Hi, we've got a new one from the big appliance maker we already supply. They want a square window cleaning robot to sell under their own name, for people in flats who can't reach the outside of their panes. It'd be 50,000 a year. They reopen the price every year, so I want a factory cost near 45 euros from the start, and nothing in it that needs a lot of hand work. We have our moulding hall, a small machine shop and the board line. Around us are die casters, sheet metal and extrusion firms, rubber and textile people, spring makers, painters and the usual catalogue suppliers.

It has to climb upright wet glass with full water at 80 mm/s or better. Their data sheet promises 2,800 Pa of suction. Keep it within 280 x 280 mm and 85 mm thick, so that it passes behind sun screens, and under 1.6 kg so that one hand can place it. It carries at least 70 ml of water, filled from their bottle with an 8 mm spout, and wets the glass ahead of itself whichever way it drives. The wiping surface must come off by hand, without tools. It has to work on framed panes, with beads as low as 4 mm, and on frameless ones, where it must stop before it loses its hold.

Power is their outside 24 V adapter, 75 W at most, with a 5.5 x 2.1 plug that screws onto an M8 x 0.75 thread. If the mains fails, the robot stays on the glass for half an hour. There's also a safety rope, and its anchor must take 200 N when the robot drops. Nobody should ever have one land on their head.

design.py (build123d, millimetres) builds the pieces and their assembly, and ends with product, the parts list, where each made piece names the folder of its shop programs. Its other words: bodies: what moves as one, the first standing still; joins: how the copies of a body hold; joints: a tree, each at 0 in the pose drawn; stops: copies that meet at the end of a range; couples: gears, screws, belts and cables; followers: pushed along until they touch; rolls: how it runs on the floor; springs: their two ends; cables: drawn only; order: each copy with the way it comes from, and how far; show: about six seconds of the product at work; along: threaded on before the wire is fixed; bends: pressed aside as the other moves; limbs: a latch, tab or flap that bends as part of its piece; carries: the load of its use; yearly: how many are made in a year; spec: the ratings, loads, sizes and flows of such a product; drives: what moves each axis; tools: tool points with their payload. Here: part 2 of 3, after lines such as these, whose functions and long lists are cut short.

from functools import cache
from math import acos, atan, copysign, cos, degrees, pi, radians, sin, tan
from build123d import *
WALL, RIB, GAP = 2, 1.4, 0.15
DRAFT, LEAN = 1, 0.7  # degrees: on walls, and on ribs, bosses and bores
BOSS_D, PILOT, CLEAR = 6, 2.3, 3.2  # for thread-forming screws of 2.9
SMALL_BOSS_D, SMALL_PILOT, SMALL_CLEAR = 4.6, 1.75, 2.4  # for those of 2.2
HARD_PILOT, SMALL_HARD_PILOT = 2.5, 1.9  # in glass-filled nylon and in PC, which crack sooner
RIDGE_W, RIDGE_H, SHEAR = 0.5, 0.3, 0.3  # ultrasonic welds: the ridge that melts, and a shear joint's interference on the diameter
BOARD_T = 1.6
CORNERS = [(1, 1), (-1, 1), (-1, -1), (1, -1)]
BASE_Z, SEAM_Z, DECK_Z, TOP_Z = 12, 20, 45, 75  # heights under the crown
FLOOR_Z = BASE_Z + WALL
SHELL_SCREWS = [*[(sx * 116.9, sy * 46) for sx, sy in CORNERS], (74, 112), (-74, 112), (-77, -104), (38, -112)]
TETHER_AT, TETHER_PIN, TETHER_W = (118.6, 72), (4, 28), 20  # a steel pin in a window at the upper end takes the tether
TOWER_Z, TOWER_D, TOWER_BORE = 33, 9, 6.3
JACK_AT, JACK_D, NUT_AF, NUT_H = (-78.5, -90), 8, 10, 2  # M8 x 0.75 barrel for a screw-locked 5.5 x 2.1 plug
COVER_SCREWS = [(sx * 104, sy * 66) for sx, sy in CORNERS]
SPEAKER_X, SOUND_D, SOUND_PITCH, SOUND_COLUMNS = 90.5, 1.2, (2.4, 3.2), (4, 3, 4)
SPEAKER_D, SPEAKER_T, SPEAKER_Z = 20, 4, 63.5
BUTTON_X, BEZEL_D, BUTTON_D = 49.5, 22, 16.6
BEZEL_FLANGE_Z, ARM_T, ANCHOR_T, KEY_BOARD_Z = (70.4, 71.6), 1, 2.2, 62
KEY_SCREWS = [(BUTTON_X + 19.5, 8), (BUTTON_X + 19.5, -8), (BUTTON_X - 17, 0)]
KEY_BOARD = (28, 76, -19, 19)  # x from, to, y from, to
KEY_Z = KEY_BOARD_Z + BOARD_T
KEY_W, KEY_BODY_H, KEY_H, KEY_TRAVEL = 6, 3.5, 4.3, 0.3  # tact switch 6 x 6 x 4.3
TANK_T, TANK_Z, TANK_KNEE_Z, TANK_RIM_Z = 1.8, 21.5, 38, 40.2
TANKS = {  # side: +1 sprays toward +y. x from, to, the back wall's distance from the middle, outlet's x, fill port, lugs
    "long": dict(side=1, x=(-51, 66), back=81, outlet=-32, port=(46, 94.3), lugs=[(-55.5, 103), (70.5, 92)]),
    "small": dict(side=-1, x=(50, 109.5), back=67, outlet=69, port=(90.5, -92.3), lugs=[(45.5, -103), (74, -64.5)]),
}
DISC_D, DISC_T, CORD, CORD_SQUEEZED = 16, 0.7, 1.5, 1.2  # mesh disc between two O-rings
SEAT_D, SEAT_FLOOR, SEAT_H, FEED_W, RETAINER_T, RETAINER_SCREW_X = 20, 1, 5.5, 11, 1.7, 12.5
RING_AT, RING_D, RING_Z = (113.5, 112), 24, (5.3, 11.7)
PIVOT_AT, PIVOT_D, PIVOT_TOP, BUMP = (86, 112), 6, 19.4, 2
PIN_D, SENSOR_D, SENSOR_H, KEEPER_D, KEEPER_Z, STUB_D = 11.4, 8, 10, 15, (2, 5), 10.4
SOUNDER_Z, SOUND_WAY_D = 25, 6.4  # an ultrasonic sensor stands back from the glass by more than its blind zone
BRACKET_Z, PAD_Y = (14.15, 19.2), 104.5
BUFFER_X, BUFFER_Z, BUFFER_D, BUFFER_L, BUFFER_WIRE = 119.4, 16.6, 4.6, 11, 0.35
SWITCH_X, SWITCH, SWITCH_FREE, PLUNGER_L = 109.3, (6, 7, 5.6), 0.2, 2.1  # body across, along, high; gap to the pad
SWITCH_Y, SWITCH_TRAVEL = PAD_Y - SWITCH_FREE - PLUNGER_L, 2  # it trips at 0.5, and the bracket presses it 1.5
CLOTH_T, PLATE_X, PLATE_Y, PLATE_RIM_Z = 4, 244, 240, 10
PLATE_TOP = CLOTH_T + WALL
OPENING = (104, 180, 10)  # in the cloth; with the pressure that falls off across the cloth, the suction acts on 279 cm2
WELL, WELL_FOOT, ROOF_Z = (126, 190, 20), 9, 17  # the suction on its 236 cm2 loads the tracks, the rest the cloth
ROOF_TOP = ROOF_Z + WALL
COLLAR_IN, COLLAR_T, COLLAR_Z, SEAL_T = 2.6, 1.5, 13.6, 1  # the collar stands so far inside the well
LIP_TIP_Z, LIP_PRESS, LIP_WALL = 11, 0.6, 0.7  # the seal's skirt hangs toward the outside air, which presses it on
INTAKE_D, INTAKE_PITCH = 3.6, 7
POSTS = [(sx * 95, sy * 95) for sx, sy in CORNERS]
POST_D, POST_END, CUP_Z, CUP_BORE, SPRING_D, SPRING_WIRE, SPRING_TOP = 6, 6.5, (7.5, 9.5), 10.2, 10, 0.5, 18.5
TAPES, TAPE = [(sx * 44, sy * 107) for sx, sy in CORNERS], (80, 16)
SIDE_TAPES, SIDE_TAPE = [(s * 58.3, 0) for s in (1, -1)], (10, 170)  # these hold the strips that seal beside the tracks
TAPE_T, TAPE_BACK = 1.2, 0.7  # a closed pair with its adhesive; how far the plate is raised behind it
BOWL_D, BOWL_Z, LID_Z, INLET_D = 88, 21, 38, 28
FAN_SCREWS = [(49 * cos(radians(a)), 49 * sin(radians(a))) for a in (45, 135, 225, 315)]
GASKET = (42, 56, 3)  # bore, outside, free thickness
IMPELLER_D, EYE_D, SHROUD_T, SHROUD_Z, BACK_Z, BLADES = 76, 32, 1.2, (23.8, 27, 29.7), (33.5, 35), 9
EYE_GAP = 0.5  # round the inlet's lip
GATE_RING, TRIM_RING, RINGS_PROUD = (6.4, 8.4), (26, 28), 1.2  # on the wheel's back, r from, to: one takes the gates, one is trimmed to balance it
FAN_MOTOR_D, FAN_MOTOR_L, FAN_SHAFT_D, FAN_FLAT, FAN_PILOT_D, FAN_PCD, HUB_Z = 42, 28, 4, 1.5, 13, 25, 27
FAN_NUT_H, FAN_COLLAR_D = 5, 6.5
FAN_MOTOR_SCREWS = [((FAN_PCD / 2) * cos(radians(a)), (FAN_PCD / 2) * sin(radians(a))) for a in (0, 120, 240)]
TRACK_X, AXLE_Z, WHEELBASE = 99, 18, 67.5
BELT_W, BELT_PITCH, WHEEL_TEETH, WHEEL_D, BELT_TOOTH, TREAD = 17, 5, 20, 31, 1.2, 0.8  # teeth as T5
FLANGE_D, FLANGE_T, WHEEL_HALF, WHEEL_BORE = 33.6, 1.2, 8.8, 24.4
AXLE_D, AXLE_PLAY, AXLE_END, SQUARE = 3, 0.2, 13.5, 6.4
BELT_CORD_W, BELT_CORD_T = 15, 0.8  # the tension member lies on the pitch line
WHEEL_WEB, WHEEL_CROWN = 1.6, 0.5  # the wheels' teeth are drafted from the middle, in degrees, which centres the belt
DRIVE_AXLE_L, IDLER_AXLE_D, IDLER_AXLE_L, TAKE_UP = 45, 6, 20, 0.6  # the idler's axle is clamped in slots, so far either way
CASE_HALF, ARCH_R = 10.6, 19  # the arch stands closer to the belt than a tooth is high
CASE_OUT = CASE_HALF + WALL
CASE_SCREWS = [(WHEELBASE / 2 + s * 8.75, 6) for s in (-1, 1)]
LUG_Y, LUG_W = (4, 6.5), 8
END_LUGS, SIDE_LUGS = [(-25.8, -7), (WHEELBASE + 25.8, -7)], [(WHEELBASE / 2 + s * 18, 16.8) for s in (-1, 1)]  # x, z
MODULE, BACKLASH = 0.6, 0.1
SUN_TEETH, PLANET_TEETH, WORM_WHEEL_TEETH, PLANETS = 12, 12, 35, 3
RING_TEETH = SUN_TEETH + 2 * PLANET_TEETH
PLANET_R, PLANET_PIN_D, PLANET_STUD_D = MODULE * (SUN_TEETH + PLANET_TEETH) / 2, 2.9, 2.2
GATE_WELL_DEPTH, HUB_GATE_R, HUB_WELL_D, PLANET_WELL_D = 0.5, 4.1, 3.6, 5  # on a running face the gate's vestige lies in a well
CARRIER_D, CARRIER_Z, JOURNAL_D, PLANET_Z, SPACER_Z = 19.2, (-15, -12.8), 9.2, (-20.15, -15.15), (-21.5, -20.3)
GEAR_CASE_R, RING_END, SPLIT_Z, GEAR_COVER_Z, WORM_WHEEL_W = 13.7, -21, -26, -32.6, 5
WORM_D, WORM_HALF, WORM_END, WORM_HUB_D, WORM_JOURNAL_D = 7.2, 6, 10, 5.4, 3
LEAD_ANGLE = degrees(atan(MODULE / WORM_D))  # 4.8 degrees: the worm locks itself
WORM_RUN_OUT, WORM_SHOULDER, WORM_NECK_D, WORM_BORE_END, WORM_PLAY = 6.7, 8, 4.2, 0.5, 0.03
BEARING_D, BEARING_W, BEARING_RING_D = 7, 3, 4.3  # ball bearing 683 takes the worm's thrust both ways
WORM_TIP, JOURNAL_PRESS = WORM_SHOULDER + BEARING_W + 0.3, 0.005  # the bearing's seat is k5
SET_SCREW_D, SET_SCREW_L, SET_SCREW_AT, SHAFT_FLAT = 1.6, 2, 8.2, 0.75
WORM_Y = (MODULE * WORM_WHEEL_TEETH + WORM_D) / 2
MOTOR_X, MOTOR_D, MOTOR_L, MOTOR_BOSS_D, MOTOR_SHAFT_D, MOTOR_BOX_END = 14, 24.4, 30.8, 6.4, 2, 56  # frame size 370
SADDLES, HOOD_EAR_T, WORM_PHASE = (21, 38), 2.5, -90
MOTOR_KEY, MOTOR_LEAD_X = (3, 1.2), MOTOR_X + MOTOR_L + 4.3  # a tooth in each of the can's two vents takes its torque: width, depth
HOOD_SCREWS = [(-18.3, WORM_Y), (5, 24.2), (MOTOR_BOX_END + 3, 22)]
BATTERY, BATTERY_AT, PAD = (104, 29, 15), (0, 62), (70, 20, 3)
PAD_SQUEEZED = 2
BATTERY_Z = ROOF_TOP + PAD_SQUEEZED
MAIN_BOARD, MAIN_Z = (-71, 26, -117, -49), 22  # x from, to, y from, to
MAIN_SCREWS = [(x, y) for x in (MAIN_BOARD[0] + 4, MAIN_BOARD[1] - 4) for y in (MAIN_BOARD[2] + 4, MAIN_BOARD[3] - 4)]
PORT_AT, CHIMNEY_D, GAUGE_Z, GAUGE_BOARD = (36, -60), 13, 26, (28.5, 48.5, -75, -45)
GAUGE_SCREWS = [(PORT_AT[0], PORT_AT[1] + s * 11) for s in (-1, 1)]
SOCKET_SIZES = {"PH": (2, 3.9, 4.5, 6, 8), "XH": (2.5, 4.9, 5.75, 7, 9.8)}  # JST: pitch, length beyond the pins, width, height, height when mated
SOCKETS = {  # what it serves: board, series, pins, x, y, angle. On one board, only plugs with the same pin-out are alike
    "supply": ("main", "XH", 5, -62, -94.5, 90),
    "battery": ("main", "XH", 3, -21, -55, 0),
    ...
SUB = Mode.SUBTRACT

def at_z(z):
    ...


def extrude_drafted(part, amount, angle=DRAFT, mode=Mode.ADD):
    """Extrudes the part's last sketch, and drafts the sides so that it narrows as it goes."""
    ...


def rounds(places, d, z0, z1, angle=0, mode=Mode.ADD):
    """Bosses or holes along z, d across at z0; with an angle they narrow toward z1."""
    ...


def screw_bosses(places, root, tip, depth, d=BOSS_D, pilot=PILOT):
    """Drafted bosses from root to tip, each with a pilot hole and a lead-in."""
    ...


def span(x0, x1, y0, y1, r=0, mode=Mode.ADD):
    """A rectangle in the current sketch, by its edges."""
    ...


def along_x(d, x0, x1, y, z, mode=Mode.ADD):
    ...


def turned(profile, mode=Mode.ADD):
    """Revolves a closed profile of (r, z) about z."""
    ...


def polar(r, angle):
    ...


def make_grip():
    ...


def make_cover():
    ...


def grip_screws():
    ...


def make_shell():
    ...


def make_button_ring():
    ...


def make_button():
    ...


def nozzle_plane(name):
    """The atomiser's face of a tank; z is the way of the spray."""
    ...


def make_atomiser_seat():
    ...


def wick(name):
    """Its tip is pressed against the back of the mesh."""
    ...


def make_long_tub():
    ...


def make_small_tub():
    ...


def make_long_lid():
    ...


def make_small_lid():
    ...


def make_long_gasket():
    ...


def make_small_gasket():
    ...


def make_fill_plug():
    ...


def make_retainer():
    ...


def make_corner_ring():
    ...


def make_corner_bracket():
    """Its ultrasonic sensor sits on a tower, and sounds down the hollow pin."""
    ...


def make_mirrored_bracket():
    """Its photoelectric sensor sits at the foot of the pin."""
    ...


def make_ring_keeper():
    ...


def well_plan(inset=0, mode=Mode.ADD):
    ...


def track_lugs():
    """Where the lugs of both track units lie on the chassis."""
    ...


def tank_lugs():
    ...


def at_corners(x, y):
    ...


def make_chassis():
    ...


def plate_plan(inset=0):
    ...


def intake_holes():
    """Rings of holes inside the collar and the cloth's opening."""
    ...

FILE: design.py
def make_floating_plate():
    with BuildPart() as plate:
        with BuildSketch(at_z(CLOTH_T)):
            add(plate_plan())
        extrude_drafted(plate, PLATE_RIM_Z - CLOTH_T)
        with BuildSketch(at_z(PLATE_RIM_Z)):
            add(plate_plan(1.6))
        extrude_drafted(plate, PLATE_TOP - PLATE_RIM_Z, mode=SUB)
        with BuildSketch(at_z(PLATE_TOP)):  # the rim stops where the well's wall comes down
            well_plan(-WALL - 0.6)
        extrude_drafted(plate, PLATE_RIM_Z - PLATE_TOP, -DRAFT, SUB)
        with BuildSketch(at_z(PLATE_TOP)):  # ribs
            with GridLocations(0, WELL[1] + 8, 1, 2):
                Rectangle(2 * POSTS[0][0] - SPRING_D, RIB)
        extrude(amount=2.8)
        with BuildSketch(at_z(PLATE_TOP)):  # the collar that carries the seal
            well_plan(COLLAR_IN - 0.07)
            well_plan(COLLAR_IN + COLLAR_T + 0.07, SUB)
        extrude_drafted(plate, COLLAR_Z - PLATE_TOP, LEAN)
        for places, (x, y) in ((TAPES, TAPE), (SIDE_TAPES, SIDE_TAPE)):  # the tapes lie sunk, so that the cloth lies flat
            with BuildSketch(at_z(PLATE_TOP)), Locations(*places):
                RectangleRounded(x + 2.8, y + 2.8, 1.2)
            extrude(amount=TAPE_BACK)
            with BuildSketch(at_z(CLOTH_T)), Locations(*places):
                Rectangle(x + 0.4, y + 0.4)
            extrude(amount=TAPE_T, mode=SUB)
        # Cups and guides for the posts
        rounds(POSTS, CUP_BORE + 3.6, CUP_Z[1], PLATE_TOP, -DRAFT)
        rounds(POSTS, SPRING_D - 2 * SPRING_WIRE - 0.4, CUP_Z[1], CUP_Z[1] + 2.5)
        rounds(POSTS, CUP_BORE, CUP_Z[0], CLOTH_T, -DRAFT, SUB)
        rounds(POSTS, POST_D + 0.4, CUP_Z[0], CUP_Z[1] + 2.5, -LEAN, SUB)
        rounds(intake_holes(), INTAKE_D, CLOTH_T, PLATE_TOP, mode=SUB)
    return plate.part


def make_plate_seal():
    with BuildPart() as seal:
        with BuildSketch(at_z(COLLAR_Z - 2.5)):
            well_plan(COLLAR_IN - SEAL_T)
            well_plan(COLLAR_IN + COLLAR_T + SEAL_T, SUB)
        extrude(amount=2.5 + SEAL_T)
        with BuildSketch(at_z(COLLAR_Z - 2.5)):  # the groove grips the collar
            well_plan(COLLAR_IN + 0.2)
            well_plan(COLLAR_IN + COLLAR_T - 0.2, SUB)
        extrude(amount=2.5, mode=SUB)
        with BuildPart() as lip:  # drawn free: the well's wall folds it in
            for thick, mode in ((0, Mode.ADD), (LIP_WALL, SUB)):
                for z, inset in ((COLLAR_Z + SEAL_T, COLLAR_IN - SEAL_T), (LIP_TIP_Z, -LIP_PRESS)):
                    with BuildSketch(at_z(z)):
                        well_plan(inset + thick)
                loft(ruled=True, mode=mode)
    return seal.part


def cloth_plan():
    with BuildSketch() as plan:
        add(plate_plan())
        RectangleRounded(*OPENING, mode=SUB)
        with Locations(*POSTS):
            Circle(CUP_BORE / 2, mode=SUB)
    return plan.sketch


def make_cloth():
    with BuildPart() as cloth:
        extrude(cloth_plan(), CLOTH_T)
    return cloth.part


def ring_of(bore, outside, height):
    with BuildPart() as ring:
        with BuildSketch():
            Circle(outside / 2)
            Circle(bore / 2, mode=SUB)
        extrude(amount=height)
    return ring.part


def make_plate_spring():
    return ring_of(SPRING_D - 2 * SPRING_WIRE, SPRING_D, SPRING_TOP - CUP_Z[1])


def make_buffer_spring():
    return ring_of(BUFFER_D - 2 * BUFFER_WIRE, BUFFER_D, BUFFER_L)


def make_fan_gasket():
    return ring_of(*GASKET)


def make_port_gasket():
    return ring_of(CHIMNEY_D / 2, CHIMNEY_D, GASKET[2])


def make_battery_pad():
    with BuildPart() as pad:
        with BuildSketch():
            RectangleRounded(*PAD[:2], 2)
        extrude(amount=PAD[2])
    return pad.part


# ======== Fan
def fan_flange():
    Circle(BOWL_D / 2)
    for angle in (45, 135):
        SlotCenterToCenter(2 * Vector(FAN_SCREWS[0]).length, 8, rotation=angle)


def make_fan_bowl():
    with BuildPart() as bowl:
        rounds([(0, 0)], BOWL_D, LID_Z - WALL, BOWL_Z, DRAFT)
        fillet(bowl.edges().group_by(Axis.Z)[0], 5)
        with BuildSketch(at_z(LID_Z)):
            fan_flange()
        extrude(amount=-WALL)
        with BuildPart(mode=SUB) as room:
            rounds([(0, 0)], BOWL_D - 2 * WALL, LID_Z, BOWL_Z + WALL, DRAFT)
            fillet(room.edges().group_by(Axis.Z)[0], 5 - WALL)
        rounds([(0, 0)], EYE_D - 2 * EYE_GAP, BOWL_Z + WALL, SHROUD_Z[0] + 1.7)  # the inlet's lip reaches into the impeller's eye
        rounds([(0, 0)], INLET_D, BOWL_Z, LID_Z, LEAN, SUB)
        rounds([(0, 0)], INLET_D + 2, BOWL_Z, BOWL_Z + 1.2, 45, SUB)
        rounds(FAN_SCREWS, CLEAR, LID_Z - WALL, LID_Z, mode=SUB)
    return bowl.part


def make_fan_lid():
    top = LID_Z + WALL
    with BuildPart() as lid:
        with BuildSketch(at_z(LID_Z)):
            fan_flange()
            with BuildSketch(mode=SUB), PolarLocations(0, 4):  # exhaust
                SlotArc(CenterArc((0, 0), 36, -26, 52, mode=Mode.PRIVATE), 8)
        extrude(amount=WALL)
        with BuildSketch(at_z(LID_Z)):  # spigot
            Circle(BOWL_D / 2 - WALL - 0.2)
            Circle(BOWL_D / 2 - WALL - 1.5, mode=SUB)
        extrude(amount=-1.5)
        with BuildSketch(at_z(top)):  # the motor's collar, and ribs
            Circle(FAN_MOTOR_D / 2 + 1.8)
            for angle in (45, 135):
                Rectangle(BOWL_D - 2, RIB, rotation=angle)
            Circle(FAN_MOTOR_D / 2 + 0.3, mode=SUB)
        extrude(amount=2.5)
        rounds([(0, 0)], FAN_PILOT_D + 0.1, LID_Z, top, mode=SUB)
        rounds(FAN_SCREWS + FAN_MOTOR_SCREWS, CLEAR, LID_Z, top, mode=SUB)
    return lid.part


def make_impeller():
    (_, inner_z, outer_z), (low, high), eye, rim = SHROUD_Z, BACK_Z, EYE_D / 2 + 1.5, IMPELLER_D / 2
    blade = ThreePointArc(polar(eye + 1, 0), polar((eye + rim) / 2, -32), polar(rim - 0.2, -56))  # curved backward
    with BuildPart() as ridges:  # on the blades' edges; they melt into the shroud
        with BuildSketch(at_z(low)), PolarLocations(0, BLADES):
            SlotArc(blade, RIDGE_W)
        extrude(amount=inner_z - RIDGE_H - low)
        turned([(eye + 2, inner_z - RIDGE_H + 2 * (outer_z - inner_z) / (rim - eye)), (rim - 1.5, outer_z - RIDGE_H - 1.5 * (outer_z - inner_z) / (rim - eye)), (rim - 1.5, low), (eye + 2, low)], Mode.INTERSECT)
    with BuildPart() as impeller:
        with BuildSketch(at_z(low)), PolarLocations(0, BLADES):
            SlotArc(blade, 1.4)
        extrude_drafted(impeller, inner_z - low, LEAN)
        turned([(eye, inner_z), (eye, inner_z - 2), (rim + 1, inner_z - 2), (rim + 1, low), (rim + 0.05, low), (rim, outer_z)], SUB)  # the blades' tips centre the shroud without play
        add(ridges.part)
        turned([(0, HUB_Z), (3.8, HUB_Z), (4.2, low - 2), (6.2, low), (rim + 0.1, low), (rim + 0.1, high), (0, high)])
        for inner, outer in (GATE_RING, TRIM_RING):
            turned([(inner, high), (outer, high), (outer - 0.2, high + RINGS_PROUD), (inner + 0.2, high + RINGS_PROUD)])
        with BuildSketch(at_z(HUB_Z)):  # a push fit centres it and a flat carries the torque; a nut clamps the hub against the shaft's collar
            Circle(FAN_SHAFT_D / 2)
            span(FAN_FLAT + 0.03, FAN_SHAFT_D, -2, 2, mode=SUB)
        extrude(amount=high - HUB_Z, mode=SUB)
        rounds([(0, 0)], FAN_SHAFT_D + 0.6, high, high - 0.4, 45, SUB)
    return impeller.part


def make_impeller_shroud():
    (low, inner_z, outer_z), eye, rim, t = SHROUD_Z, EYE_D / 2, IMPELLER_D / 2, SHROUD_T
    with BuildPart() as shroud:
        turned([(eye, low), (eye + t, low), (eye + t + 0.1, inner_z - t - 0.6), (eye + t + 1, inner_z - t), (rim + t, outer_z - t), (rim + t, outer_z + 0.8),
                (rim + 0.1, outer_z + 0.8), (rim, outer_z), (eye + 1.5, inner_z), (eye + 0.1, inner_z - 1.4)])
    return shroud.part


# ======== Track unit
def spur(teeth, turn=0, addendum=0.9, dedendum=1.25, thinned=BACKLASH / 2):
    pitch = MODULE * teeth / 2
    base, tip, root = pitch * cos(radians(20)), pitch + addendum * MODULE, pitch - dedendum * MODULE
    involute = lambda r: tan(acos(min(base / r, 1))) - acos(min(base / r, 1))
    half = lambda r: degrees((pi * MODULE / 2 - thinned) / 2 / pitch + involute(pitch) - involute(r))
    start, step = max(base, root), 360 / teeth
    flank = (start, (start + tip) / 2, tip)
    edges = []
    for a in (turn + k * step for k in range(teeth)):
        for s in (-1, 1):
            edges.append(Edge.make_three_point_arc(*[polar(r, a + s * half(r)) for r in flank]))
            if root < start:
                edges.append(Edge.make_line(polar(root, a + s * half(start)), polar(start, a + s * half(start))))
        edges.append(Edge.make_line(polar(tip, a - half(tip)), polar(tip, a + half(tip))))
        edges.append(Edge.make_line(polar(root, a + half(start)), polar(root, a + step - half(start))))
    return Face(Wire(edges))


def arch(grow=0, mode=Mode.ADD, bottom=BASE_Z - AXLE_Z):
    """The outline of the track's housing."""
    r = ARCH_R + grow
    with BuildSketch() as plan:
        with BuildLine():
            Polyline((-r, 0), (-r, bottom), (WHEELBASE + r, bottom), (WHEELBASE + r, 0))
            CenterArc((WHEELBASE, 0), r, 0, 90)
            Line((WHEELBASE, r), (0, r))
            CenterArc((0, 0), r, 90, 90)
        make_face()
    add(plan.sketch, mode=mode)


def gear_case(inset=0, motor=True):
    """The outline round worm wheel, worm and motor."""
    worm, can = WORM_D / 2 + MODULE + 0.9 + WALL - inset, MOTOR_D / 2 + 0.5 + WALL - inset
    Circle(GEAR_CASE_R - inset)
    span(-WORM_END + 0.5 + 1.3 * inset, MOTOR_X + 2, WORM_Y - worm, WORM_Y + worm)
    if inset < WALL:  # the nose that holds the worm's bearing
        nose = BEARING_D / 2 + 1.6 - inset
        span(-WORM_TIP - WALL + inset, 0, WORM_Y - nose, WORM_Y + nose)
    if motor:
        span(MOTOR_X - WALL - 0.3 + inset, MOTOR_BOX_END - inset, WORM_Y - can, WORM_Y + can, 3 - inset)


def motor_seats(way, depth):
    """What worm, bearing, motor and lead take out of the inner shell or the motor cover; way: to which side of the split; depth: of the pocket under the bearing."""
    back = -WORM_SHOULDER - BEARING_W
    along_x(BEARING_D - 1.2, -WORM_TIP - 0.4, 0, WORM_Y, SPLIT_Z, SUB)
    along_x(BEARING_D, back - 0.05, -WORM_SHOULDER + 0.05, WORM_Y, SPLIT_Z, SUB)
    with BuildPart() as pocket:
        with BuildSketch(at_z(SPLIT_Z)):
            span(back, -WORM_SHOULDER, WORM_Y - 2.4, WORM_Y + 2.4)
        extrude_drafted(pocket, way * depth, LEAN)
    add(pocket.part, mode=SUB)
    along_x(MOTOR_BOSS_D + 0.1, 0, MOTOR_X + 1, WORM_Y, SPLIT_Z, SUB)
    along_x(MOTOR_D - 0.04, SADDLES[0] - 2, SADDLES[1] + 2, WORM_Y, SPLIT_Z, SUB)
    along_x(MOTOR_D - 8, SADDLES[1], MOTOR_X + MOTOR_L + 3, WORM_Y, SPLIT_Z, SUB)
    add(Solid.make_cylinder(2.3, 8, Plane((MOTOR_LEAD_X, WORM_Y + MOTOR_D / 2 - 2, SPLIT_Z), x_dir=(0.6, 0, 0.8), z_dir=(0, 1, 0))), mode=SUB)
    with BuildSketch(at_z(SPLIT_Z + way * (MOTOR_D / 2 - MOTOR_KEY[1]))) as key:
        span(SADDLES[1] - 0.6, SADDLES[1] + 0.6, WORM_Y - MOTOR_KEY[0] / 2, WORM_Y + MOTOR_KEY[0] / 2)
    extrude(key.sketch, way * (MOTOR_KEY[1] + 0.2))


def motor_ribs(way):
    """Bulkhead, saddles and end stop of the motor; way: to which side of the split."""
    tail = MOTOR_X + MOTOR_L
    with BuildPart() as ribs:
        with BuildSketch(at_z(SPLIT_Z)):
            for x0, x1 in ((MOTOR_X - WALL, MOTOR_X - 0.17), *[(x - 0.6, x + 0.6) for x in SADDLES], (tail + 0.17, tail + 1.4)):
                span(x0, x1, WORM_Y - MOTOR_D / 2 - 1.5, WORM_Y + MOTOR_D / 2 + 1.5)
        extrude_drafted(ribs, way * (-CASE_OUT - SPLIT_Z), -LEAN)
    return ribs.part


def idler_slot(way):
    """The pad that the idler's axle is clamped to, and the slot for its screw; way: 1 in the outer shell, -1 in the inner."""
    for d, z, mode in ((IDLER_AXLE_D + 2, CASE_HALF, Mode.ADD), (CLEAR, CASE_OUT, SUB)):
        with BuildSketch(at_z(way * IDLER_AXLE_L / 2)) as slot, Locations((WHEELBASE, 0)):
            SlotCenterToCenter(2 * TAKE_UP, d)
        extrude(slot.sketch, way * (z - IDLER_AXLE_L / 2), mode=mode)


def lug_holes(lugs):
    add([Solid.make_cylinder(CLEAR / 2, 5, Plane((x, LUG_Y[0] - 1, z), z_dir=(0, 1, 0))) for x, z in lugs], mode=SUB)


def make_inner_shell():
    with BuildPart() as shell:
        # Gear case, ring gear and the motor's cradle
        with BuildSketch(at_z(-CASE_OUT)):
            gear_case()
        extrude_drafted(shell, SPLIT_Z + CASE_OUT, LEAN)
        rounds(HOOD_SCREWS, BOSS_D + 0.2, SPLIT_Z, -CASE_OUT, -LEAN)
        with BuildSketch(at_z(SPLIT_Z)):
            gear_case(WALL)
        extrude_drafted(shell, -CASE_OUT - SPLIT_Z, LEAN, SUB)
        add(motor_ribs(1))
        rounds([(0, 0)], 2 * GEAR_CASE_R - 0.6, -CASE_OUT, RING_END, LEAN)
        with BuildSketch(at_z(RING_END)):
            add(spur(RING_TEETH, 180 / RING_TEETH, 1.15, 0.55, -2 * BACKLASH))
        extrude_drafted(shell, -CASE_OUT - RING_END, LEAN, SUB)
        motor_seats(1, -CASE_OUT - SPLIT_Z - 0.5)
        rounds(HOOD_SCREWS, HARD_PILOT, SPLIT_Z, -CASE_OUT, LEAN, SUB)
        # Side wall, and the arch over the belt
        with BuildSketch(at_z(-CASE_OUT)):
            arch(WALL)
            gear_case()
            with Locations(*HOOD_SCREWS):
                Circle(BOSS_D / 2 + 0.3)
        extrude(amount=WALL)
        with BuildSketch(at_z(-CASE_HALF)):
            arch(WALL)
            arch(0, SUB, -AXLE_Z)
        extrude_drafted(shell, CASE_HALF, LEAN)
        with BuildSketch():  # lap joint
            arch(0.95)
            arch(0.1, SUB, -AXLE_Z)
        extrude(amount=1.2)
        screw_bosses(CASE_SCREWS, -CASE_HALF, 0, CASE_HALF, pilot=HARD_PILOT)
        with BuildSketch(at_z(-CASE_OUT)):
            for x, z in END_LUGS:
                wall = -ARCH_R - 0.3 if x < 0 else WHEELBASE + ARCH_R + 0.3
                span(wall, x + copysign(LUG_W / 2, x), LUG_Y[0] - 0.05, LUG_Y[1] + 0.05)
        extrude_drafted(shell, CASE_OUT + z + LUG_W / 2, LEAN)
        lug_holes(END_LUGS)
        # Bearings
        rounds([(0, 0)], JOURNAL_D + 2.6, -CASE_HALF, -CASE_HALF + 0.4)
        rounds([(0, 0)], JOURNAL_D + 0.3, -CASE_OUT, -CASE_HALF + 0.4, mode=SUB)
        idler_slot(-1)
    return shell.part


def make_outer_shell():
    with BuildPart() as shell:
        with BuildSketch(at_z(CASE_HALF)):
            arch(WALL)
        extrude_drafted(shell, WALL, LEAN)
        with BuildSketch(at_z(CASE_HALF)):
            arch(WALL)
            arch(0, SUB, -AXLE_Z)
        extrude_drafted(shell, -CASE_HALF, LEAN)
        with BuildSketch():  # lap joint
            arch(1.05, bottom=-AXLE_Z)
        extrude_drafted(shell, 1.4, mode=SUB)
        rounds(CASE_SCREWS, TOWER_D + 0.2, 0, CASE_HALF, -LEAN)
        rounds(CASE_SCREWS, TOWER_BORE, WALL, CASE_OUT, -LEAN, SUB)
        rounds(CASE_SCREWS, CLEAR, 0, WALL, mode=SUB)
        rounds([(0, 0)], JOURNAL_D, CASE_HALF, CASE_HALF - 0.4)
        rounds([(0, 0)], AXLE_D + 4, CASE_OUT, AXLE_END + 1.9, DRAFT)
        rounds([(0, 0)], AXLE_D + 0.05, CASE_HALF - 0.4, AXLE_END + 0.5, mode=SUB)
        rounds([(0, 0)], AXLE_D + 0.8, CASE_HALF - 0.4, CASE_HALF + 0.1, 45, SUB)
        idler_slot(1)
        with BuildSketch(Plane.XZ.offset(-LUG_Y[1])):
            for x, z in SIDE_LUGS:
                with Locations((x, z)):
                    Circle(LUG_W / 2 - 0.3)
                with Locations((x, CASE_HALF)):
                    Trapezoid(LUG_W - 0.2, z - CASE_HALF, 88, align=(Align.CENTER, Align.MIN))
        extrude(amount=LUG_Y[1] - LUG_Y[0])
        lug_holes(SIDE_LUGS)
    return shell.part


def hood_body(inset=0):
    """The motor cover as one solid; with an inset, the room in it."""
    can = MOTOR_D / 2 + 0.5 + WALL - inset
    with BuildPart() as body:
        with BuildSketch(at_z(SPLIT_Z)):
            span(MOTOR_X - WALL - 0.3 + inset, MOTOR_BOX_END - inset, WORM_Y - can, WORM_Y + can)
        extrude_drafted(body, -can + 0.1)
        fillet(body.edges().filter_by(Axis.X).group_by(Axis.Z)[0], can - 2.5)
        with BuildSketch(at_z(SPLIT_Z)):
            gear_case(inset, motor=False)
        extrude_drafted(body, GEAR_COVER_Z + inset * 0.9 - SPLIT_Z)
    return body.part


def make_motor_cover():
    with BuildPart() as ribs:
        add(motor_ribs(-1))
        rounds([(0, 0)], AXLE_D + 4, SPLIT_Z - WORM_WHEEL_W / 2 - 0.2, GEAR_COVER_Z)
    with BuildPart() as cover:
        add(hood_body())
        with BuildSketch(at_z(SPLIT_Z)):
            with Locations(*HOOD_SCREWS):
                Circle(BOSS_D / 2 + 0.1)
            (ax, ay), (bx, by), (cx, cy) = HOOD_SCREWS
            span(ax, 0, ay - 3.1, ay + 3.1)
            span(bx - 3.1, bx + 3.1, WORM_Y, by)
            span(MOTOR_BOX_END - 3, cx, cy - 3.1, cy + 3.1)
        extrude(amount=-HOOD_EAR_T)
        add(hood_body(WALL) - ribs.part, mode=SUB)
        motor_seats(-1, SPLIT_Z - GEAR_COVER_Z - WALL)
        rounds(HOOD_SCREWS, CLEAR, SPLIT_Z, SPLIT_Z - HOOD_EAR_T, mode=SUB)
        rounds([(0, 0)], AXLE_D + 0.05, SPLIT_Z, AXLE_END - DRIVE_AXLE_L - 0.1, mode=SUB)
    return cover.part


def make_worm():
    """Along z, from the journal to the hub; single start, right-handed."""
    lead, tip, root = pi * MODULE, WORM_D / 2 + MODULE, WORM_D / 2 - 1.25 * MODULE
    half = lambda r: lead / 4 + WORM_PLAY / 2 + (r - WORM_D / 2) * tan(radians(20))
    with BuildPart() as turn:
        with BuildSketch(Plane.XZ):
            Polygon((root, -half(root)), (tip + 0.1, -half(tip + 0.1)), (tip + 0.1, half(tip + 0.1)), (root, half(root)), align=None)
        sweep(path=Helix(lead, lead, root, mode=Mode.PRIVATE), is_frenet=True)
    with BuildPart() as worm:
        hub, neck, pin = WORM_HUB_D / 2, WORM_NECK_D / 2, (WORM_JOURNAL_D + JOURNAL_PRESS) / 2
        turned([(0, -WORM_TIP), (pin - 0.3, -WORM_TIP), (pin, -WORM_TIP + 0.3), (pin, -WORM_SHOULDER), (neck, -WORM_SHOULDER), (neck, -WORM_RUN_OUT), (hub, -WORM_RUN_OUT),
                (hub, -WORM_HALF), (tip, -WORM_HALF + tip - hub),
                (tip, WORM_HALF - tip + hub), (hub, WORM_HALF), (hub, WORM_END - 0.3), (hub - 0.3, WORM_END), (MOTOR_SHAFT_D / 2 + 0.3, WORM_END), (MOTOR_SHAFT_D / 2, WORM_END - 0.3),
                (MOTOR_SHAFT_D / 2, WORM_BORE_END + 0.5), (0.9, WORM_BORE_END + 0.4), (0.9, WORM_BORE_END - 0.06), (0, WORM_BORE_END - 0.6)])
        for k in range(-4, 4):
            add(Pos(0, 0, k * lead) * turn.part, mode=SUB)
        along_x(SET_SCREW_D, -tip, tip, 0, SET_SCREW_AT, SUB)
    return worm.part


def waisted_bore(pin, z0, z1):
    """A plain, greased bearing on a pin, cored from both ends."""
    middle = (z0 + z1) / 2
    for end in (z0, z1):
        rounds([(0, 0)], pin + AXLE_PLAY, middle, end, -LEAN, SUB)


def make_worm_wheel(hobbed=True):
    """Moulded with a plain rim; the teeth that are hobbed into it slant by the worm's lead angle, right-handed."""
    low, high = SPLIT_Z - WORM_WHEEL_W / 2, SPLIT_Z + WORM_WHEEL_W / 2
    twist = degrees(WORM_WHEEL_W * tan(radians(LEAD_ANGLE)) / (MODULE * WORM_WHEEL_TEETH / 2))
    with BuildPart() as wheel:
        if hobbed:
            add(Solid.extrude_linear_with_rotation(Pos(0, 0, low) * spur(WORM_WHEEL_TEETH, 90 - twist / 2, 1), (0, 0, low), (0, 0, WORM_WHEEL_W), twist))
        else:
            rounds([(0, 0)], MODULE * (WORM_WHEEL_TEETH + 2), low, high, LEAN)
        with BuildSketch(at_z(low)):
            Circle(7.8)
            Circle(3.2, mode=SUB)
        extrude(amount=WORM_WHEEL_W, mode=SUB)
        rounds([(0, 0)], 16, high - 2.2, high)
        rounds([(0, 0)], MODULE * (SUN_TEETH + 2) + 0.1, high, PLANET_Z[0] - 0.6, DRAFT)
        with BuildSketch(at_z(PLANET_Z[0] - 0.6)):
            add(spur(SUN_TEETH))
        extrude(amount=PLANET_Z[1] - PLANET_Z[0] + 0.6)
        waisted_bore(AXLE_D, low, PLANET_Z[1])
    return wheel.part


def make_planet():
    face = PLANET_Z[1] - PLANET_Z[0]
    with BuildPart() as planet:
        with BuildSketch():
            add(spur(PLANET_TEETH, 180 / PLANET_TEETH))
            Circle((PLANET_PIN_D + AXLE_PLAY) / 2, mode=SUB)
        extrude(amount=face)
        rounds([(0, 0)], PLANET_WELL_D, face, face - GATE_WELL_DEPTH, DRAFT, SUB)
    return planet.part


PLANET_PLACES = [polar(PLANET_R, 360 * k / PLANETS) for k in range(PLANETS)]
HUB_HALF, IDLER_HALF = WHEEL_HALF + FLANGE_T, IDLER_AXLE_L / 2 - 0.2


def make_carrier():
    with BuildPart() as carrier:
        rounds([(0, 0)], CARRIER_D, *CARRIER_Z)
        rounds([(0, 0)], JOURNAL_D, CARRIER_Z[1], -HUB_HALF)
        with BuildSketch(at_z(-HUB_HALF)):
            RectangleRounded(SQUARE, SQUARE, 0.8)
        extrude_drafted(carrier, 2 * HUB_HALF, LEAN)
        chamfer(carrier.edges().group_by(Axis.Z)[-1], 0.4)
        rounds(PLANET_PLACES, PLANET_PIN_D, CARRIER_Z[0], SPACER_Z[1])
        rounds(PLANET_PLACES, PLANET_STUD_D, SPACER_Z[1], SPACER_Z[0])
        rounds([(0, 0)], AXLE_D + AXLE_PLAY, HUB_HALF, CARRIER_Z[0], -LEAN, SUB)
    return carrier.part


def make_spacer():
    with BuildPart() as spacer:
        with BuildSketch(at_z(SPACER_Z[0])):
            Circle(CARRIER_D / 2)
            Circle(MODULE * (SUN_TEETH + 2) / 2 + 0.3, mode=SUB)
        extrude(amount=SPACER_Z[1] - SPACER_Z[0])
        rounds(PLANET_PLACES, PLANET_STUD_D - SHEAR, *SPACER_Z, mode=SUB)  # shear joints, each behind a lead-in
        rounds(PLANET_PLACES, PLANET_STUD_D + 0.02, SPACER_Z[1], SPACER_Z[1] - 0.5, mode=SUB)
    return spacer.part


def belt_tooth(width):
    """A tooth of the belt, pointing to -x from the origin."""
    flank = [(0.4, width / 2 + 0.35), (-0.25, width / 2 + 0.35), (-BELT_TOOTH, width / 2)]
    return Face(Wire.make_polygon(flank + [(x, -y) for x, y in flank[::-1]]))


def wheel_blank(hub, hub_half):
    """What drive wheel and idler share: toothed rim, web, ribs and hub. A cover on each side gives the flanges."""
    with BuildPart() as wheel:
        with BuildSketch():
            Circle(WHEEL_D / 2)
            with PolarLocations(WHEEL_D / 2 - 0.15, WHEEL_TEETH):
                add(belt_tooth(2), mode=SUB)
        extrude_drafted(wheel, WHEEL_HALF, WHEEL_CROWN)
        rounds([(0, 0)], WHEEL_BORE, WHEEL_HALF, WHEEL_HALF - 2.5, mode=SUB)
        with BuildSketch(at_z(WHEEL_HALF - 2.5)):
            Circle(WHEEL_BORE / 2)
            for angle in (0, 90):
                Rectangle(WHEEL_D, 1.2, rotation=angle, mode=SUB)
        extrude_drafted(wheel, WHEEL_WEB / 2 + 2.5 - WHEEL_HALF, DRAFT, SUB)
        rounds([(0, 0)], hub, hub_half, 0, -LEAN)
        mirror(about=Plane.XY)
        rounds([(HUB_GATE_R, 0)], HUB_WELL_D, hub_half, hub_half - GATE_WELL_DEPTH, 60, SUB)
    return wheel.part


def make_drive_wheel():
    with BuildPart() as wheel:
        add(wheel_blank(10.4, HUB_HALF))
        with BuildSketch(at_z(-HUB_HALF)):
            RectangleRounded(SQUARE + 0.2, SQUARE + 0.2, 0.7)
        extrude_drafted(wheel, 2 * HUB_HALF, LEAN, SUB)
        with BuildSketch(at_z(-HUB_HALF)):
            RectangleRounded(SQUARE + 0.9, SQUARE + 0.9, 1.1)
        extrude_drafted(wheel, 0.5, 45, SUB)
    return wheel.part


def make_idler():
    with BuildPart() as wheel:
        add(wheel_blank(IDLER_AXLE_D + 3.8, IDLER_HALF))
        waisted_bore(IDLER_AXLE_D, -IDLER_HALF, IDLER_HALF)
        rounds([(0, 0)], IDLER_AXLE_D + 1.2, -IDLER_HALF, -IDLER_HALF + 0.5, 45, SUB)
    return wheel.part

def make_wheel_cover():
    """The spigot enters freely; the step at its root is the shear joint."""
    bore, spigot, step, low = 5.5, WHEEL_BORE / 2 - 0.01, (WHEEL_BORE + SHEAR) / 2, WHEEL_HALF - 2.3
    with BuildPart() as cover:
        turned([(bore, WHEEL_HALF), (spigot - 1.2, WHEEL_HALF), (spigot - 1.2, low), (spigot - 0.4, low), (spigot, low + 0.4), (spigot, WHEEL_HALF - 1), (step, WHEEL_HALF - 0.8), (step, WHEEL_HALF),
                (FLANGE_D / 2, WHEEL_HALF), (FLANGE_D / 2, HUB_HALF), (bore, HUB_HALF)])
    return cover.part


def belt_places():
    """Each tooth's place on the wheels' outside diameter, with x pointing out of the belt."""
    r, bend = WHEEL_D / 2, WHEEL_TEETH * BELT_PITCH / 2
    places = []
    for k in range(round(2 * (bend + WHEELBASE) / BELT_PITCH)):
        half, s = divmod(k * BELT_PITCH, bend + WHEELBASE)
        place = Rot(0, 0, 90 + 180 * s / bend) * Pos(r, 0) if s <= bend else Pos(s - bend, -r) * Rot(0, 0, -90)
        places.append(Pos(WHEELBASE, 0) * Rot(0, 0, 180) * place if half else place)
    return places


def make_belt_cord():
    with BuildPart() as cord:
        with BuildSketch(), Locations((WHEELBASE / 2, 0)):
            SlotCenterToCenter(WHEELBASE, WHEEL_D + 2 * BELT_CORD_T)
            SlotCenterToCenter(WHEELBASE, WHEEL_D, mode=SUB)
        extrude(amount=BELT_CORD_W / 2, both=True)
    return cord.part


def make_belt():
    with BuildPart() as belt:
        with BuildSketch():
            with Locations((WHEELBASE / 2, 0)):
                SlotCenterToCenter(WHEELBASE, 2 * AXLE_Z)
                SlotCenterToCenter(WHEELBASE, WHEEL_D, mode=SUB)
            add([place * belt_tooth(1.7) for place in belt_places()])
            groove = Face.make_rect(2 * TREAD, 1.2).moved(Pos(AXLE_Z - WHEEL_D / 2, 0))
            add([place * groove for place in belt_places()], mode=SUB)
        extrude(amount=BELT_W / 2, both=True)
        add(make_belt_cord(), mode=SUB)
    return belt.part


# ======== Boards, bare
def board(edges, screws):
    with BuildPart() as laminate:
        with BuildSketch():
            span(*edges, 2)
            with Locations(*screws):
                Circle(SMALL_CLEAR / 2, mode=SUB)
        extrude(amount=BOARD_T)
    return laminate.part


def make_main_board():
    return board(MAIN_BOARD, MAIN_SCREWS)


def make_button_board():
    return board(KEY_BOARD, KEY_SCREWS)


def make_pressure_board():
    return board(GAUGE_BOARD, GAUGE_SCREWS)


# ======== Bought parts
def cross_recess(top, size):
    with BuildSketch(at_z(top)) as cross:
        Rectangle(size, size / 4)
        Rectangle(size / 4, size)
    extrude(cross.sketch, -size * 0.42, mode=SUB)


def tapping_screw(d, length, washer=0):
    """A pan-head screw for plastics; the head may carry a captive washer."""
    head, high = 0.95 * d, 0.83 * d
    brim = [(washer / 2, 0), (washer / 2, 0.7), (head, 0.7)] if washer else [(head, 0)]
    with BuildPart() as screw:
        turned([(0, -length), (d / 10, -length), (d / 2, 0.8 * d - length), (d / 2, 0), *brim, (head, 0.55 * high), (0.85 * head, 0.85 * high), (0.62 * head, high), (0, high)])
        cross_recess(high, d)
    return screw.part


def make_flange_screw():
    with BuildPart() as screw:
        turned([(0, -6), (1.15, -6), (1.5, -5.65), (1.5, 0), (3.45, 0), (3.45, 0.6), (2.6, 0.7), (1.15, 1.65), (0, 1.65)])
        with BuildSketch(at_z(1.65)):
            RegularPolygon(1, 6, major_radius=False)
        extrude(amount=-1.1, mode=SUB)
    return screw.part


def make_fan_nut():
    with BuildPart() as nut:
        with BuildSketch():
            RegularPolygon(3.5, 6, major_radius=False)
        extrude(amount=3.2)
        rounds([(0, 0)], 6.6, 3.2, FAN_NUT_H, 15)  # the nylon insert
        rounds([(0, 0)], FAN_SHAFT_D, 0, FAN_NUT_H, mode=SUB)
    return nut.part


def dowel(d, length, edge=None):
    with BuildPart() as pin:
        rounds([(0, 0)], d, 0, length)
        chamfer(pin.edges().filter_by(GeomType.CIRCLE), edge or d / 10)
    return pin.part


def make_o_ring():
    with BuildPart() as ring:
        Torus((DISC_D - CORD) / 2, CORD / 2)
    return ring.part


def make_atomiser_disc():
    with BuildPart() as disc:
        rounds([(0, 0)], DISC_D, 0, DISC_T)
        rounds([(0, 0)], DISC_D / 2, DISC_T, 0.2, mode=SUB)  # the mesh, inside the piezo ring
    return disc.part


def make_track_motor():
    """Along z, the shaft toward -z; the Hall encoder's board sits on its tail, with the lead soldered to it."""
    with BuildPart() as motor:
        turned([(0, -1.7), (MOTOR_BOSS_D / 2, -1.7), (MOTOR_BOSS_D / 2, 0), (MOTOR_D / 2 - 0.6, 0), (MOTOR_D / 2, 0.6), (MOTOR_D / 2, MOTOR_L), (5, MOTOR_L), (5, MOTOR_L + 1.8), (0, MOTOR_L + 1.8)])
        with BuildSketch(at_z(MOTOR_L + 1.8)):
            Circle(MOTOR_D / 2 - 1)
            span(-5, 5, 0, MOTOR_D / 2 - 1)
        extrude(amount=1.2)
        with BuildSketch(at_z(MOTOR_L + 3)):
            span(-3, 3, 6.5, MOTOR_D / 2 - 2)
        extrude(amount=2.6)
        with Locations(*[(s * MOTOR_D / 2, 0, SADDLES[1] - MOTOR_X) for s in (1, -1)]):  # vents
            Box(2 * MOTOR_KEY[1] + 0.6, MOTOR_KEY[0] + 0.2, 4, mode=SUB)
        rounds([(0, 0)], MOTOR_SHAFT_D + 0.1, -2, MOTOR_L + 4, mode=SUB)
    return motor.part


def make_track_motor_shaft():
    r, end, tail = MOTOR_SHAFT_D / 2 - 0.01, 1.5 - MOTOR_X, MOTOR_L + 3.6
    with BuildPart() as shaft:  # a flat at one end, the encoder's magnet at the other
        turned([(0, end), (r - 0.2, end), (r, end + 0.2), (r, tail), (5.5, tail), (5.5, tail + 2.5), (0, tail + 2.5)])
        with BuildSketch(at_z(end)):
            span(SHAFT_FLAT, MOTOR_SHAFT_D, -1, 1)
        extrude(amount=9, mode=SUB)
    return shaft.part


def make_set_screw():
    r = SET_SCREW_D / 2
    with BuildPart() as screw:
        turned([(0, -SET_SCREW_L), (r - 0.2, -SET_SCREW_L), (r, 0.2 - SET_SCREW_L), (r, 0), (0, 0)])
        with BuildSketch():
            RegularPolygon(0.35, 6, major_radius=False)
        extrude(amount=-0.7, mode=SUB)
    return screw.part


def make_bearing_inner():
    return ring_of(WORM_JOURNAL_D, BEARING_RING_D, BEARING_W)


def make_bearing_outer():
    with BuildPart() as ring:  # with its balls and shields
        add(ring_of(BEARING_RING_D + 0.2, BEARING_D, BEARING_W))
        chamfer(ring.edges().filter_by(GeomType.CIRCLE).group_by(SortBy.RADIUS)[-1], 0.3)
    return ring.part


def make_idler_axle():
    with BuildPart() as spacer:
        add(dowel(IDLER_AXLE_D, IDLER_AXLE_L, 0.2))
        rounds([(0, 0)], 3, 0, IDLER_AXLE_L, mode=SUB)
    return spacer.part


def make_fan_motor():
    r, top = FAN_MOTOR_D / 2, FAN_MOTOR_L
    with BuildPart() as motor:
        turned([(0, -WALL), (FAN_PILOT_D / 2, -WALL), (FAN_PILOT_D / 2, 0), (r - 0.5, 0), (r, 0.5), (r, top - 1), (r - 1, top), (7, top), (6.5, top + 2), (0, top + 2)])
        rounds([(0, 0)], FAN_SHAFT_D + 0.1, -WALL, top + 1, mode=SUB)
        rounds(FAN_MOTOR_SCREWS, 3, 0, 6, mode=SUB)
        with BuildSketch(at_z(top)), PolarLocations(14, 6):  # cooling slots
            SlotOverall(8, 3.5, rotation=90)
        extrude(amount=-2, mode=SUB)
    return motor.part


FAN_SHAFT_END = HUB_Z - FAN_NUT_H - 1 - LID_Z - WALL


def make_fan_motor_shaft():
    collar = BACK_Z[1] - LID_Z - WALL
    with BuildPart() as shaft:  # an M4 end for the nut, and a flat that runs out through it
        rounds([(0, 0)], FAN_SHAFT_D, FAN_SHAFT_END, FAN_MOTOR_L + 0.9)
        chamfer(shaft.edges().group_by(Axis.Z)[0], 0.3)
        with BuildSketch(at_z(FAN_SHAFT_END)):
            span(FAN_FLAT, FAN_SHAFT_D, -2, 2)
        extrude(amount=collar - FAN_SHAFT_END, mode=SUB)
        rounds([(0, 0)], FAN_COLLAR_D, collar, -WALL - 0.5)
    return shaft.part


def make_battery():
    with BuildPart() as pack:
        with BuildSketch(Plane.YZ), Locations((0, BATTERY[2] / 2)):
            RectangleRounded(*BATTERY[1:], 5)
        extrude(amount=BATTERY[0] / 2, both=True)
    return pack.part


def make_jack():
    """The deck's underside is z = 0."""
    r, top = JACK_D / 2, WALL + NUT_H + 3.5
    with BuildPart() as jack:
        turned([(0, -8), (r, -8), (r, -1.5), (r + 1.2, -1.5), (r + 1.2, 0), (r, 0), (r, top - 0.4), (r - 0.4, top), (2.85, top), (2.85, top - 9), (1, top - 9), (1, top - 2), (0.5, top - 1.4), (0, top - 1.4)])
        with BuildSketch():
            span(r - 0.5, r + 1, -r, r)
        extrude(amount=top, mode=SUB)
        with BuildSketch(at_z(-8)), Locations((0, 2), (0, -2)):  # solder tags
            Rectangle(2.4, 0.5)
        extrude(amount=-4)
    return jack.part


def make_jack_nut():
    with BuildPart() as nut:
        with BuildSketch():
            RegularPolygon(NUT_AF / 2, 6, major_radius=False, rotation=30)
            Circle(JACK_D / 2, mode=SUB)
        extrude(amount=NUT_H)
        turned([(NUT_AF / 2, NUT_H), (NUT_AF / 2 + 1, NUT_H - 0.55), (NUT_AF / 2 + 1, NUT_H)], SUB)
    return nut.part


def make_speaker():
    r = SPEAKER_D / 2
    with BuildPart() as speaker:
        turned([(0, -SPEAKER_T), (r - 4, -SPEAKER_T), (r - 4, -2.6), (r, -2.6), (r, 0), (r - 1.2, 0), (3, -1), (0, -0.5)])
    return speaker.part


def make_ultrasonic_sensor():
    with BuildPart() as sensor:
        rounds([(0, 0)], SENSOR_D, 0, SENSOR_H)
        chamfer(sensor.edges().filter_by(GeomType.CIRCLE), 0.3)
    return sensor.part


def make_photoelectric_sensor():
    with BuildPart() as sensor:
        add(make_ultrasonic_sensor())
        rounds([(-1.5, 0), (1.5, 0)], 2.4, 0, 1, mode=SUB)  # emitter and receiver
    return sensor.part


def make_bump_switch():
    """Its front is y = 0; the plunger stands out toward +y."""
    with BuildPart() as switch:
        Box(*SWITCH, align=(Align.CENTER, Align.MAX, Align.MIN))
        with BuildSketch(Plane.XZ), Locations((0, SWITCH[2] / 2)):
            Rectangle(2.5, 2.5)
        extrude(amount=3 + SWITCH_TRAVEL, mode=SUB)
    return switch.part


def make_bump_plunger():
    with BuildPart() as plunger:
        with BuildSketch(Plane.XZ.offset(3)), Locations((0, SWITCH[2] / 2)):
            Rectangle(2.4, 2.4)
        extrude(amount=-3 - PLUNGER_L)
        chamfer(plunger.edges().group_by(Axis.Y)[-1], 0.5)
    return plunger.part


def make_key():
    with BuildPart() as key:
        Box(KEY_W, KEY_W, KEY_BODY_H, align=(Align.CENTER, Align.CENTER, Align.MIN))
        rounds([(0, 0)], 3.6, 1.2, KEY_BODY_H, mode=SUB)
    return key.part


def make_key_plunger():
    with BuildPart() as plunger:
        rounds([(0, 0)], 3.5, 1.2 + KEY_TRAVEL, KEY_H)
    return plunger.part


def plug_plan(series, pins, play):
    pitch, ends, width, *_ = SOCKET_SIZES[series]
    Rectangle(pitch * (pins - 1) + ends - 1.2 + play, width - 1.2 + play)
    span(-0.6 - play, 0.6 + play, -width / 2, 0)  # the key


def socket(series, pins):
    pitch, ends, width, height, _ = SOCKET_SIZES[series]
    with BuildPart() as header:
        Box(pitch * (pins - 1) + ends, width, height, align=(Align.CENTER, Align.CENTER, Align.MIN))
        with BuildSketch(at_z(1.5)):
            plug_plan(series, pins, 0.02)
        extrude(amount=height, mode=SUB)
    return header.part


def plug(series, pins):
    with BuildPart() as housing:
        with BuildSketch(at_z(1.5)):
            plug_plan(series, pins, 0.04)
        extrude(amount=SOCKET_SIZES[series][4] - 1.5)
        chamfer(housing.edges().group_by(Axis.Z)[0], 0.3)
    return housing.part


# ======== Places
SIDES = {"right": 1, "left": -1}
TRACKS = [Location(Plane((s * TRACK_X, -s * WHEELBASE / 2, AXLE_Z), x_dir=(0, s, 0), z_dir=(s, 0, 0))) for s in SIDES.values()]
NOZZLES = [Location(nozzle_plane(name)) for name in TANKS]
ON_WORM_AXIS = Location(Plane((0, WORM_Y, SPLIT_Z), x_dir=(0, 0, -1), z_dir=(1, 0, 0)))
DOWNWARD = Rot(180, 0, 0)
BOARD_FACES = {"main": (MAIN_Z + BOARD_T, Rot()), "key": (KEY_BOARD_Z, DOWNWARD), "gauge": (GAUGE_Z + BOARD_T, Rot())}


def socket_place(name):
    on, _, _, x, y, angle = SOCKETS[name]
    z, side = BOARD_FACES[on]
    return Pos(x, y, z) * Rot(0, 0, angle) * side


def sockets_of(series, pins):
    return [name for name, row in SOCKETS.items() if row[1:3] == (series, pins)]


def socket_copy(name, what="socket"):
    series, pins = SOCKETS[name][1:3]
    return f"{series}{pins} {what}-{sockets_of(series, pins).index(name) + 1}"


if __name__ == "__main__":
    def spread(shape, places, z=0, turn=Rot()):
        return [Pos(x, y, z) * turn * shape for x, y in places]

    def on_tracks(shape, *places):
        return [track * place * shape for track in TRACKS for place in places or [Pos()]]

    def on_nozzles(shape, *places):
        return [nozzle * place * shape for nozzle in NOZZLES for place in places or [Pos()]]

    def facing_corners(shape, x, y, z, turn=Rot()):
        return [Pos(sx * x, sy * y, z) * Rot(0, 0, 90 - 90 * sy) * turn * shape for sx, sy in CORNERS]

    def both_ends(shape):
        return [Rot(0, 0, angle) * shape for angle in (0, 180)]

    def on_boards(make, series, pins):
        shape = make(series, pins)
        return [socket_place(name) * shape for name in sockets_of(series, pins)]

    screw, long_screw, washer_screw = tapping_screw(2.9, 9.5), tapping_screw(2.9, 13), tapping_screw(2.9, 9.5, 9)
    small_screw, long_small_screw, pivot_screw = tapping_screw(2.2, 6.5), tapping_screw(2.2, 9.5), tapping_screw(2.9, 6.5, 8.5)
    flange_screw, bearing_place = make_flange_screw(), ON_WORM_AXIS * Pos(0, 0, -WORM_SHOULDER - BEARING_W)
    rings, sensor_z, fan_z, disc_z = at_corners(*RING_AT), KEEPER_Z[0] + 1, LID_Z + WALL, SEAT_FLOOR + CORD_SQUEEZED
    idler_place, worm_place = Pos(WHEELBASE, 0) * Rot(0, 0, 180 / WHEEL_TEETH), ON_WORM_AXIS * Rot(0, 0, WORM_PHASE)
    assembly = Compound(children=[
        make_chassis(),  # Chassis-1
        make_shell(),  # Upper shell-1
        make_cover(),  # Raised cover-1
        *both_ends(make_grip()),  # Grip
        *spread(screw, SHELL_SCREWS, TOWER_Z - WALL, DOWNWARD),  # Shell screw
        *spread(screw, COVER_SCREWS + grip_screws(), DECK_Z - WALL, DOWNWARD),  # Cover screw
        Pos(*JACK_AT, DECK_Z - WALL) * make_jack(),  # DC jack-1
        Pos(*JACK_AT, DECK_Z) * make_jack_nut(),  # Jack nut-1
        Pos(*TETHER_AT, FLOOR_Z) * dowel(*TETHER_PIN),  # Tether pin-1
        Pos(BUTTON_X, 0) * make_button_ring(),  # Button ring-1
        make_button(),  # Button-1
        Pos(0, 0, KEY_BOARD_Z) * make_button_board(),  # Button board-1
        Pos(BUTTON_X, 0, KEY_Z) * make_key(),  # Tact switch-1
        Pos(BUTTON_X, 0, KEY_Z) * make_key_plunger(),  # Tact switch plunger-1
        *spread(long_small_screw, KEY_SCREWS, KEY_BOARD_Z, DOWNWARD),  # Button board screw
        Pos(SPEAKER_X, 0, SPEAKER_Z) * make_speaker(),  # Speaker-1
        make_long_tub(),  # Long tank tub-1
        make_long_lid(),  # Long tank lid-1
        make_small_tub(),  # Small tank tub-1
        make_small_lid(),  # Small tank lid-1
        wick("long"),  # Long wick-1
        wick("small"),  # Small wick-1
        Pos(0, 0, TANK_RIM_Z + TANK_T) * make_long_gasket(),  # Long tank gasket-1
        Pos(0, 0, TANK_RIM_Z + TANK_T) * make_small_gasket(),  # Small tank gasket-1
        *spread(make_fill_plug(), [tank["port"] for tank in TANKS.values()], DECK_Z),  # Fill plug
        *spread(screw, tank_lugs(), TANK_KNEE_Z),  # Tank screw
        *on_nozzles(make_atomiser_seat()),  # Atomiser seat
        *on_nozzles(make_o_ring(), Pos(0, 0, disc_z - CORD_SQUEEZED / 2), Pos(0, 0, disc_z + DISC_T + CORD_SQUEEZED / 2)),  # Atomiser seal
        *on_nozzles(make_atomiser_disc(), Pos(0, 0, disc_z)),  # Atomiser disc
        *on_nozzles(make_retainer()),  # Atomiser retainer
        *on_nozzles(small_screw, *[Pos(s * RETAINER_SCREW_X, 0, SEAT_H + RETAINER_T) for s in (-1, 1)]),  # Retainer screw
        *both_ends(make_corner_bracket()),  # Corner bracket
        *both_ends(make_mirrored_bracket()),  # Mirrored corner bracket
        *spread(make_corner_ring(), rings),  # Corner ring
        *spread(make_ring_keeper(), rings),  # Ring keeper
        *spread(make_ultrasonic_sensor(), rings[::2], SOUNDER_Z),  # Ultrasonic sensor
        *spread(make_photoelectric_sensor(), rings[1::2], sensor_z),  # Photoelectric sensor
        *spread(pivot_screw, at_corners(*PIVOT_AT), PIVOT_TOP),  # Pivot screw
        *facing_corners(make_buffer_spring(), BUFFER_X, PAD_Y, BUFFER_Z, Rot(90, 0, 0)),  # Buffer spring
        *facing_corners(make_bump_switch(), SWITCH_X, SWITCH_Y, FLOOR_Z),  # Bump switch
        *facing_corners(make_bump_plunger(), SWITCH_X, SWITCH_Y, FLOOR_Z),  # Bump switch plunger
        make_floating_plate(),  # Floating plate-1
        make_plate_seal(),  # Plate seal-1
        make_cloth(),  # Cloth-1
        *spread(Box(*TAPE, TAPE_T / 2), TAPES, CLOTH_T + TAPE_T * 3 / 4),  # Hook tape
        *spread(Box(*TAPE, TAPE_T / 2), TAPES, CLOTH_T + TAPE_T / 4),  # Loop tape
        *spread(Box(*SIDE_TAPE, TAPE_T / 2), SIDE_TAPES, CLOTH_T + TAPE_T * 3 / 4),  # Side hook tape
        *spread(Box(*SIDE_TAPE, TAPE_T / 2), SIDE_TAPES, CLOTH_T + TAPE_T / 4),  # Side loop tape
        *spread(make_plate_spring(), POSTS, CUP_Z[1]),  # Plate spring
        *spread(washer_screw, POSTS, POST_END, DOWNWARD),  # Post screw
        Pos(0, 0, (ROOF_TOP + BOWL_Z - GASKET[2]) / 2) * make_fan_gasket(),  # Fan gasket-1
        make_fan_bowl(),  # Fan bowl-1
        make_fan_lid(),  # Fan lid-1
        make_impeller(),  # Impeller-1
        make_impeller_shroud(),  # Impeller shroud-1
        Pos(0, 0, fan_z) * make_fan_motor(),  # Fan motor-1
        Pos(0, 0, fan_z) * make_fan_motor_shaft(),  # Fan motor shaft-1
        Pos(0, 0, HUB_Z) * DOWNWARD * make_fan_nut(),  # Impeller nut-1
        *spread(flange_screw, FAN_MOTOR_SCREWS, LID_Z, DOWNWARD),  # Fan motor screw
        *spread(long_screw, FAN_SCREWS, fan_z),  # Fan screw
        *on_tracks(make_inner_shell()),  # Inner shell
        *on_tracks(make_outer_shell()),  # Outer shell
        *on_tracks(make_motor_cover()),  # Motor cover
        *on_tracks(make_track_motor(), ON_WORM_AXIS * Pos(0, 0, MOTOR_X)),  # Track motor
        *on_tracks(make_track_motor_shaft(), worm_place * Pos(0, 0, MOTOR_X)),  # Track motor shaft
        *on_tracks(make_worm(), worm_place),  # Worm
        *on_tracks(make_set_screw(), worm_place * Pos(SHAFT_FLAT + SET_SCREW_L, 0, SET_SCREW_AT) * Rot(0, 90, 0)),  # Set screw
        *on_tracks(make_bearing_inner(), bearing_place),  # Worm bearing inner ring
        *on_tracks(make_bearing_outer(), bearing_place),  # Worm bearing outer ring
        *on_tracks(make_worm_wheel()),  # Worm wheel
        *on_tracks(make_planet(), *[Pos(x, y, PLANET_Z[0]) for x, y in PLANET_PLACES]),  # Planet
        *on_tracks(make_carrier()),  # Carrier
        *on_tracks(make_spacer()),  # Planet spacer
        *on_tracks(make_drive_wheel()),  # Drive wheel
        *on_tracks(make_idler(), idler_place),  # Idler
        *on_tracks(make_wheel_cover(), Pos(), idler_place, DOWNWARD, idler_place * DOWNWARD),  # Wheel cover
        *on_tracks(make_belt()),  # Belt
        *on_tracks(make_belt_cord()),  # Belt cord
        *on_tracks(dowel(AXLE_D, DRIVE_AXLE_L), Pos(0, 0, AXLE_END - DRIVE_AXLE_L)),  # Drive axle
        *on_tracks(make_idler_axle(), Pos(WHEELBASE, 0, -IDLER_AXLE_L / 2)),  # Idler axle
        *on_tracks(flange_screw, Pos(WHEELBASE, 0, -CASE_OUT) * DOWNWARD, Pos(WHEELBASE, 0, CASE_OUT)),  # Idler screw
        *on_tracks(screw, *[Pos(x, y, WALL) for x, y in CASE_SCREWS]),  # Case screw
        *on_tracks(screw, *[Pos(x, y, SPLIT_Z - HOOD_EAR_T) * DOWNWARD for x, y in HOOD_SCREWS]),  # Motor cover screw
        *spread(screw, track_lugs(), AXLE_Z + LUG_Y[1]),  # Lug screw
        Pos(*BATTERY_AT, BATTERY_Z) * make_battery(),  # Battery-1
        *[Pos(*BATTERY_AT, z + (PAD_SQUEEZED - PAD[2]) / 2) * pad for pad in [make_battery_pad()] for z in (ROOF_TOP, BATTERY_Z + BATTERY[2])],  # Battery pad
        Pos(0, 0, MAIN_Z) * make_main_board(),  # Main board-1
        Pos(0, 0, GAUGE_Z) * make_pressure_board(),  # Pressure board-1
        Pos(*PORT_AT, GAUGE_Z - PAD_SQUEEZED) * make_port_gasket(),  # Port gasket-1
        *spread(small_screw, MAIN_SCREWS, MAIN_Z + BOARD_T),  # Board screw
        *spread(small_screw, GAUGE_SCREWS, GAUGE_Z + BOARD_T),  # Board screw
        *on_boards(socket, "PH", 2),  # PH2 socket
        *on_boards(socket, "PH", 4),  # PH4 socket
        *on_boards(socket, "PH", 5),  # PH5 socket
        *on_boards(socket, "PH", 6),  # PH6 socket
        *on_boards(socket, "PH", 7),  # PH7 socket
        *on_boards(socket, "XH", 3),  # XH3 socket
        *on_boards(socket, "XH", 4),  # XH4 socket
        *on_boards(socket, "XH", 5),  # XH5 socket
        *on_boards(plug, "PH", 2),  # PH2 plug
        *on_boards(plug, "PH", 4),  # PH4 plug
        *on_boards(plug, "PH", 5),  # PH5 plug
        *on_boards(plug, "PH", 6),  # PH6 plug
        *on_boards(plug, "PH", 7),  # PH7 plug
        *on_boards(plug, "XH", 3),  # XH3 plug
        *on_boards(plug, "XH", 4),  # XH4 plug
        *on_boards(plug, "XH", 5),  # XH5 plug
    ])


# ======== The product
def made(folder, material, finish, **more):
    return {"folder": folder, "material": material, "finish": finish, **more}


def unit(name, material, finish, grams, **more):
    return {"bought": name, "material": material, "finish": finish, "grams": grams, **more}


def thread(male, d, pitch, x, y, z0, z1):
    return {"male": male, "d": d, "pitch": pitch, "from": [x, y, z0], "to": [x, y, z1]}


def copies(name, first, last):
    return [f"{name}-{k}" for k in range(first, last + 1)]


def put(what, way=None, travel=30):
    step = {"put": [what] if isinstance(what, str) else what}
    return {**step, "from": list(way), "travel": travel} if way else step


def hinge(name, on, moves, at, axis, **more):
    return {"name": name, "type": "hinge", "on": on, "moves": moves, "at": list(at), "axis": list(axis), **more}


UP, DOWN = (0, 0, 1), (0, 0, -1)
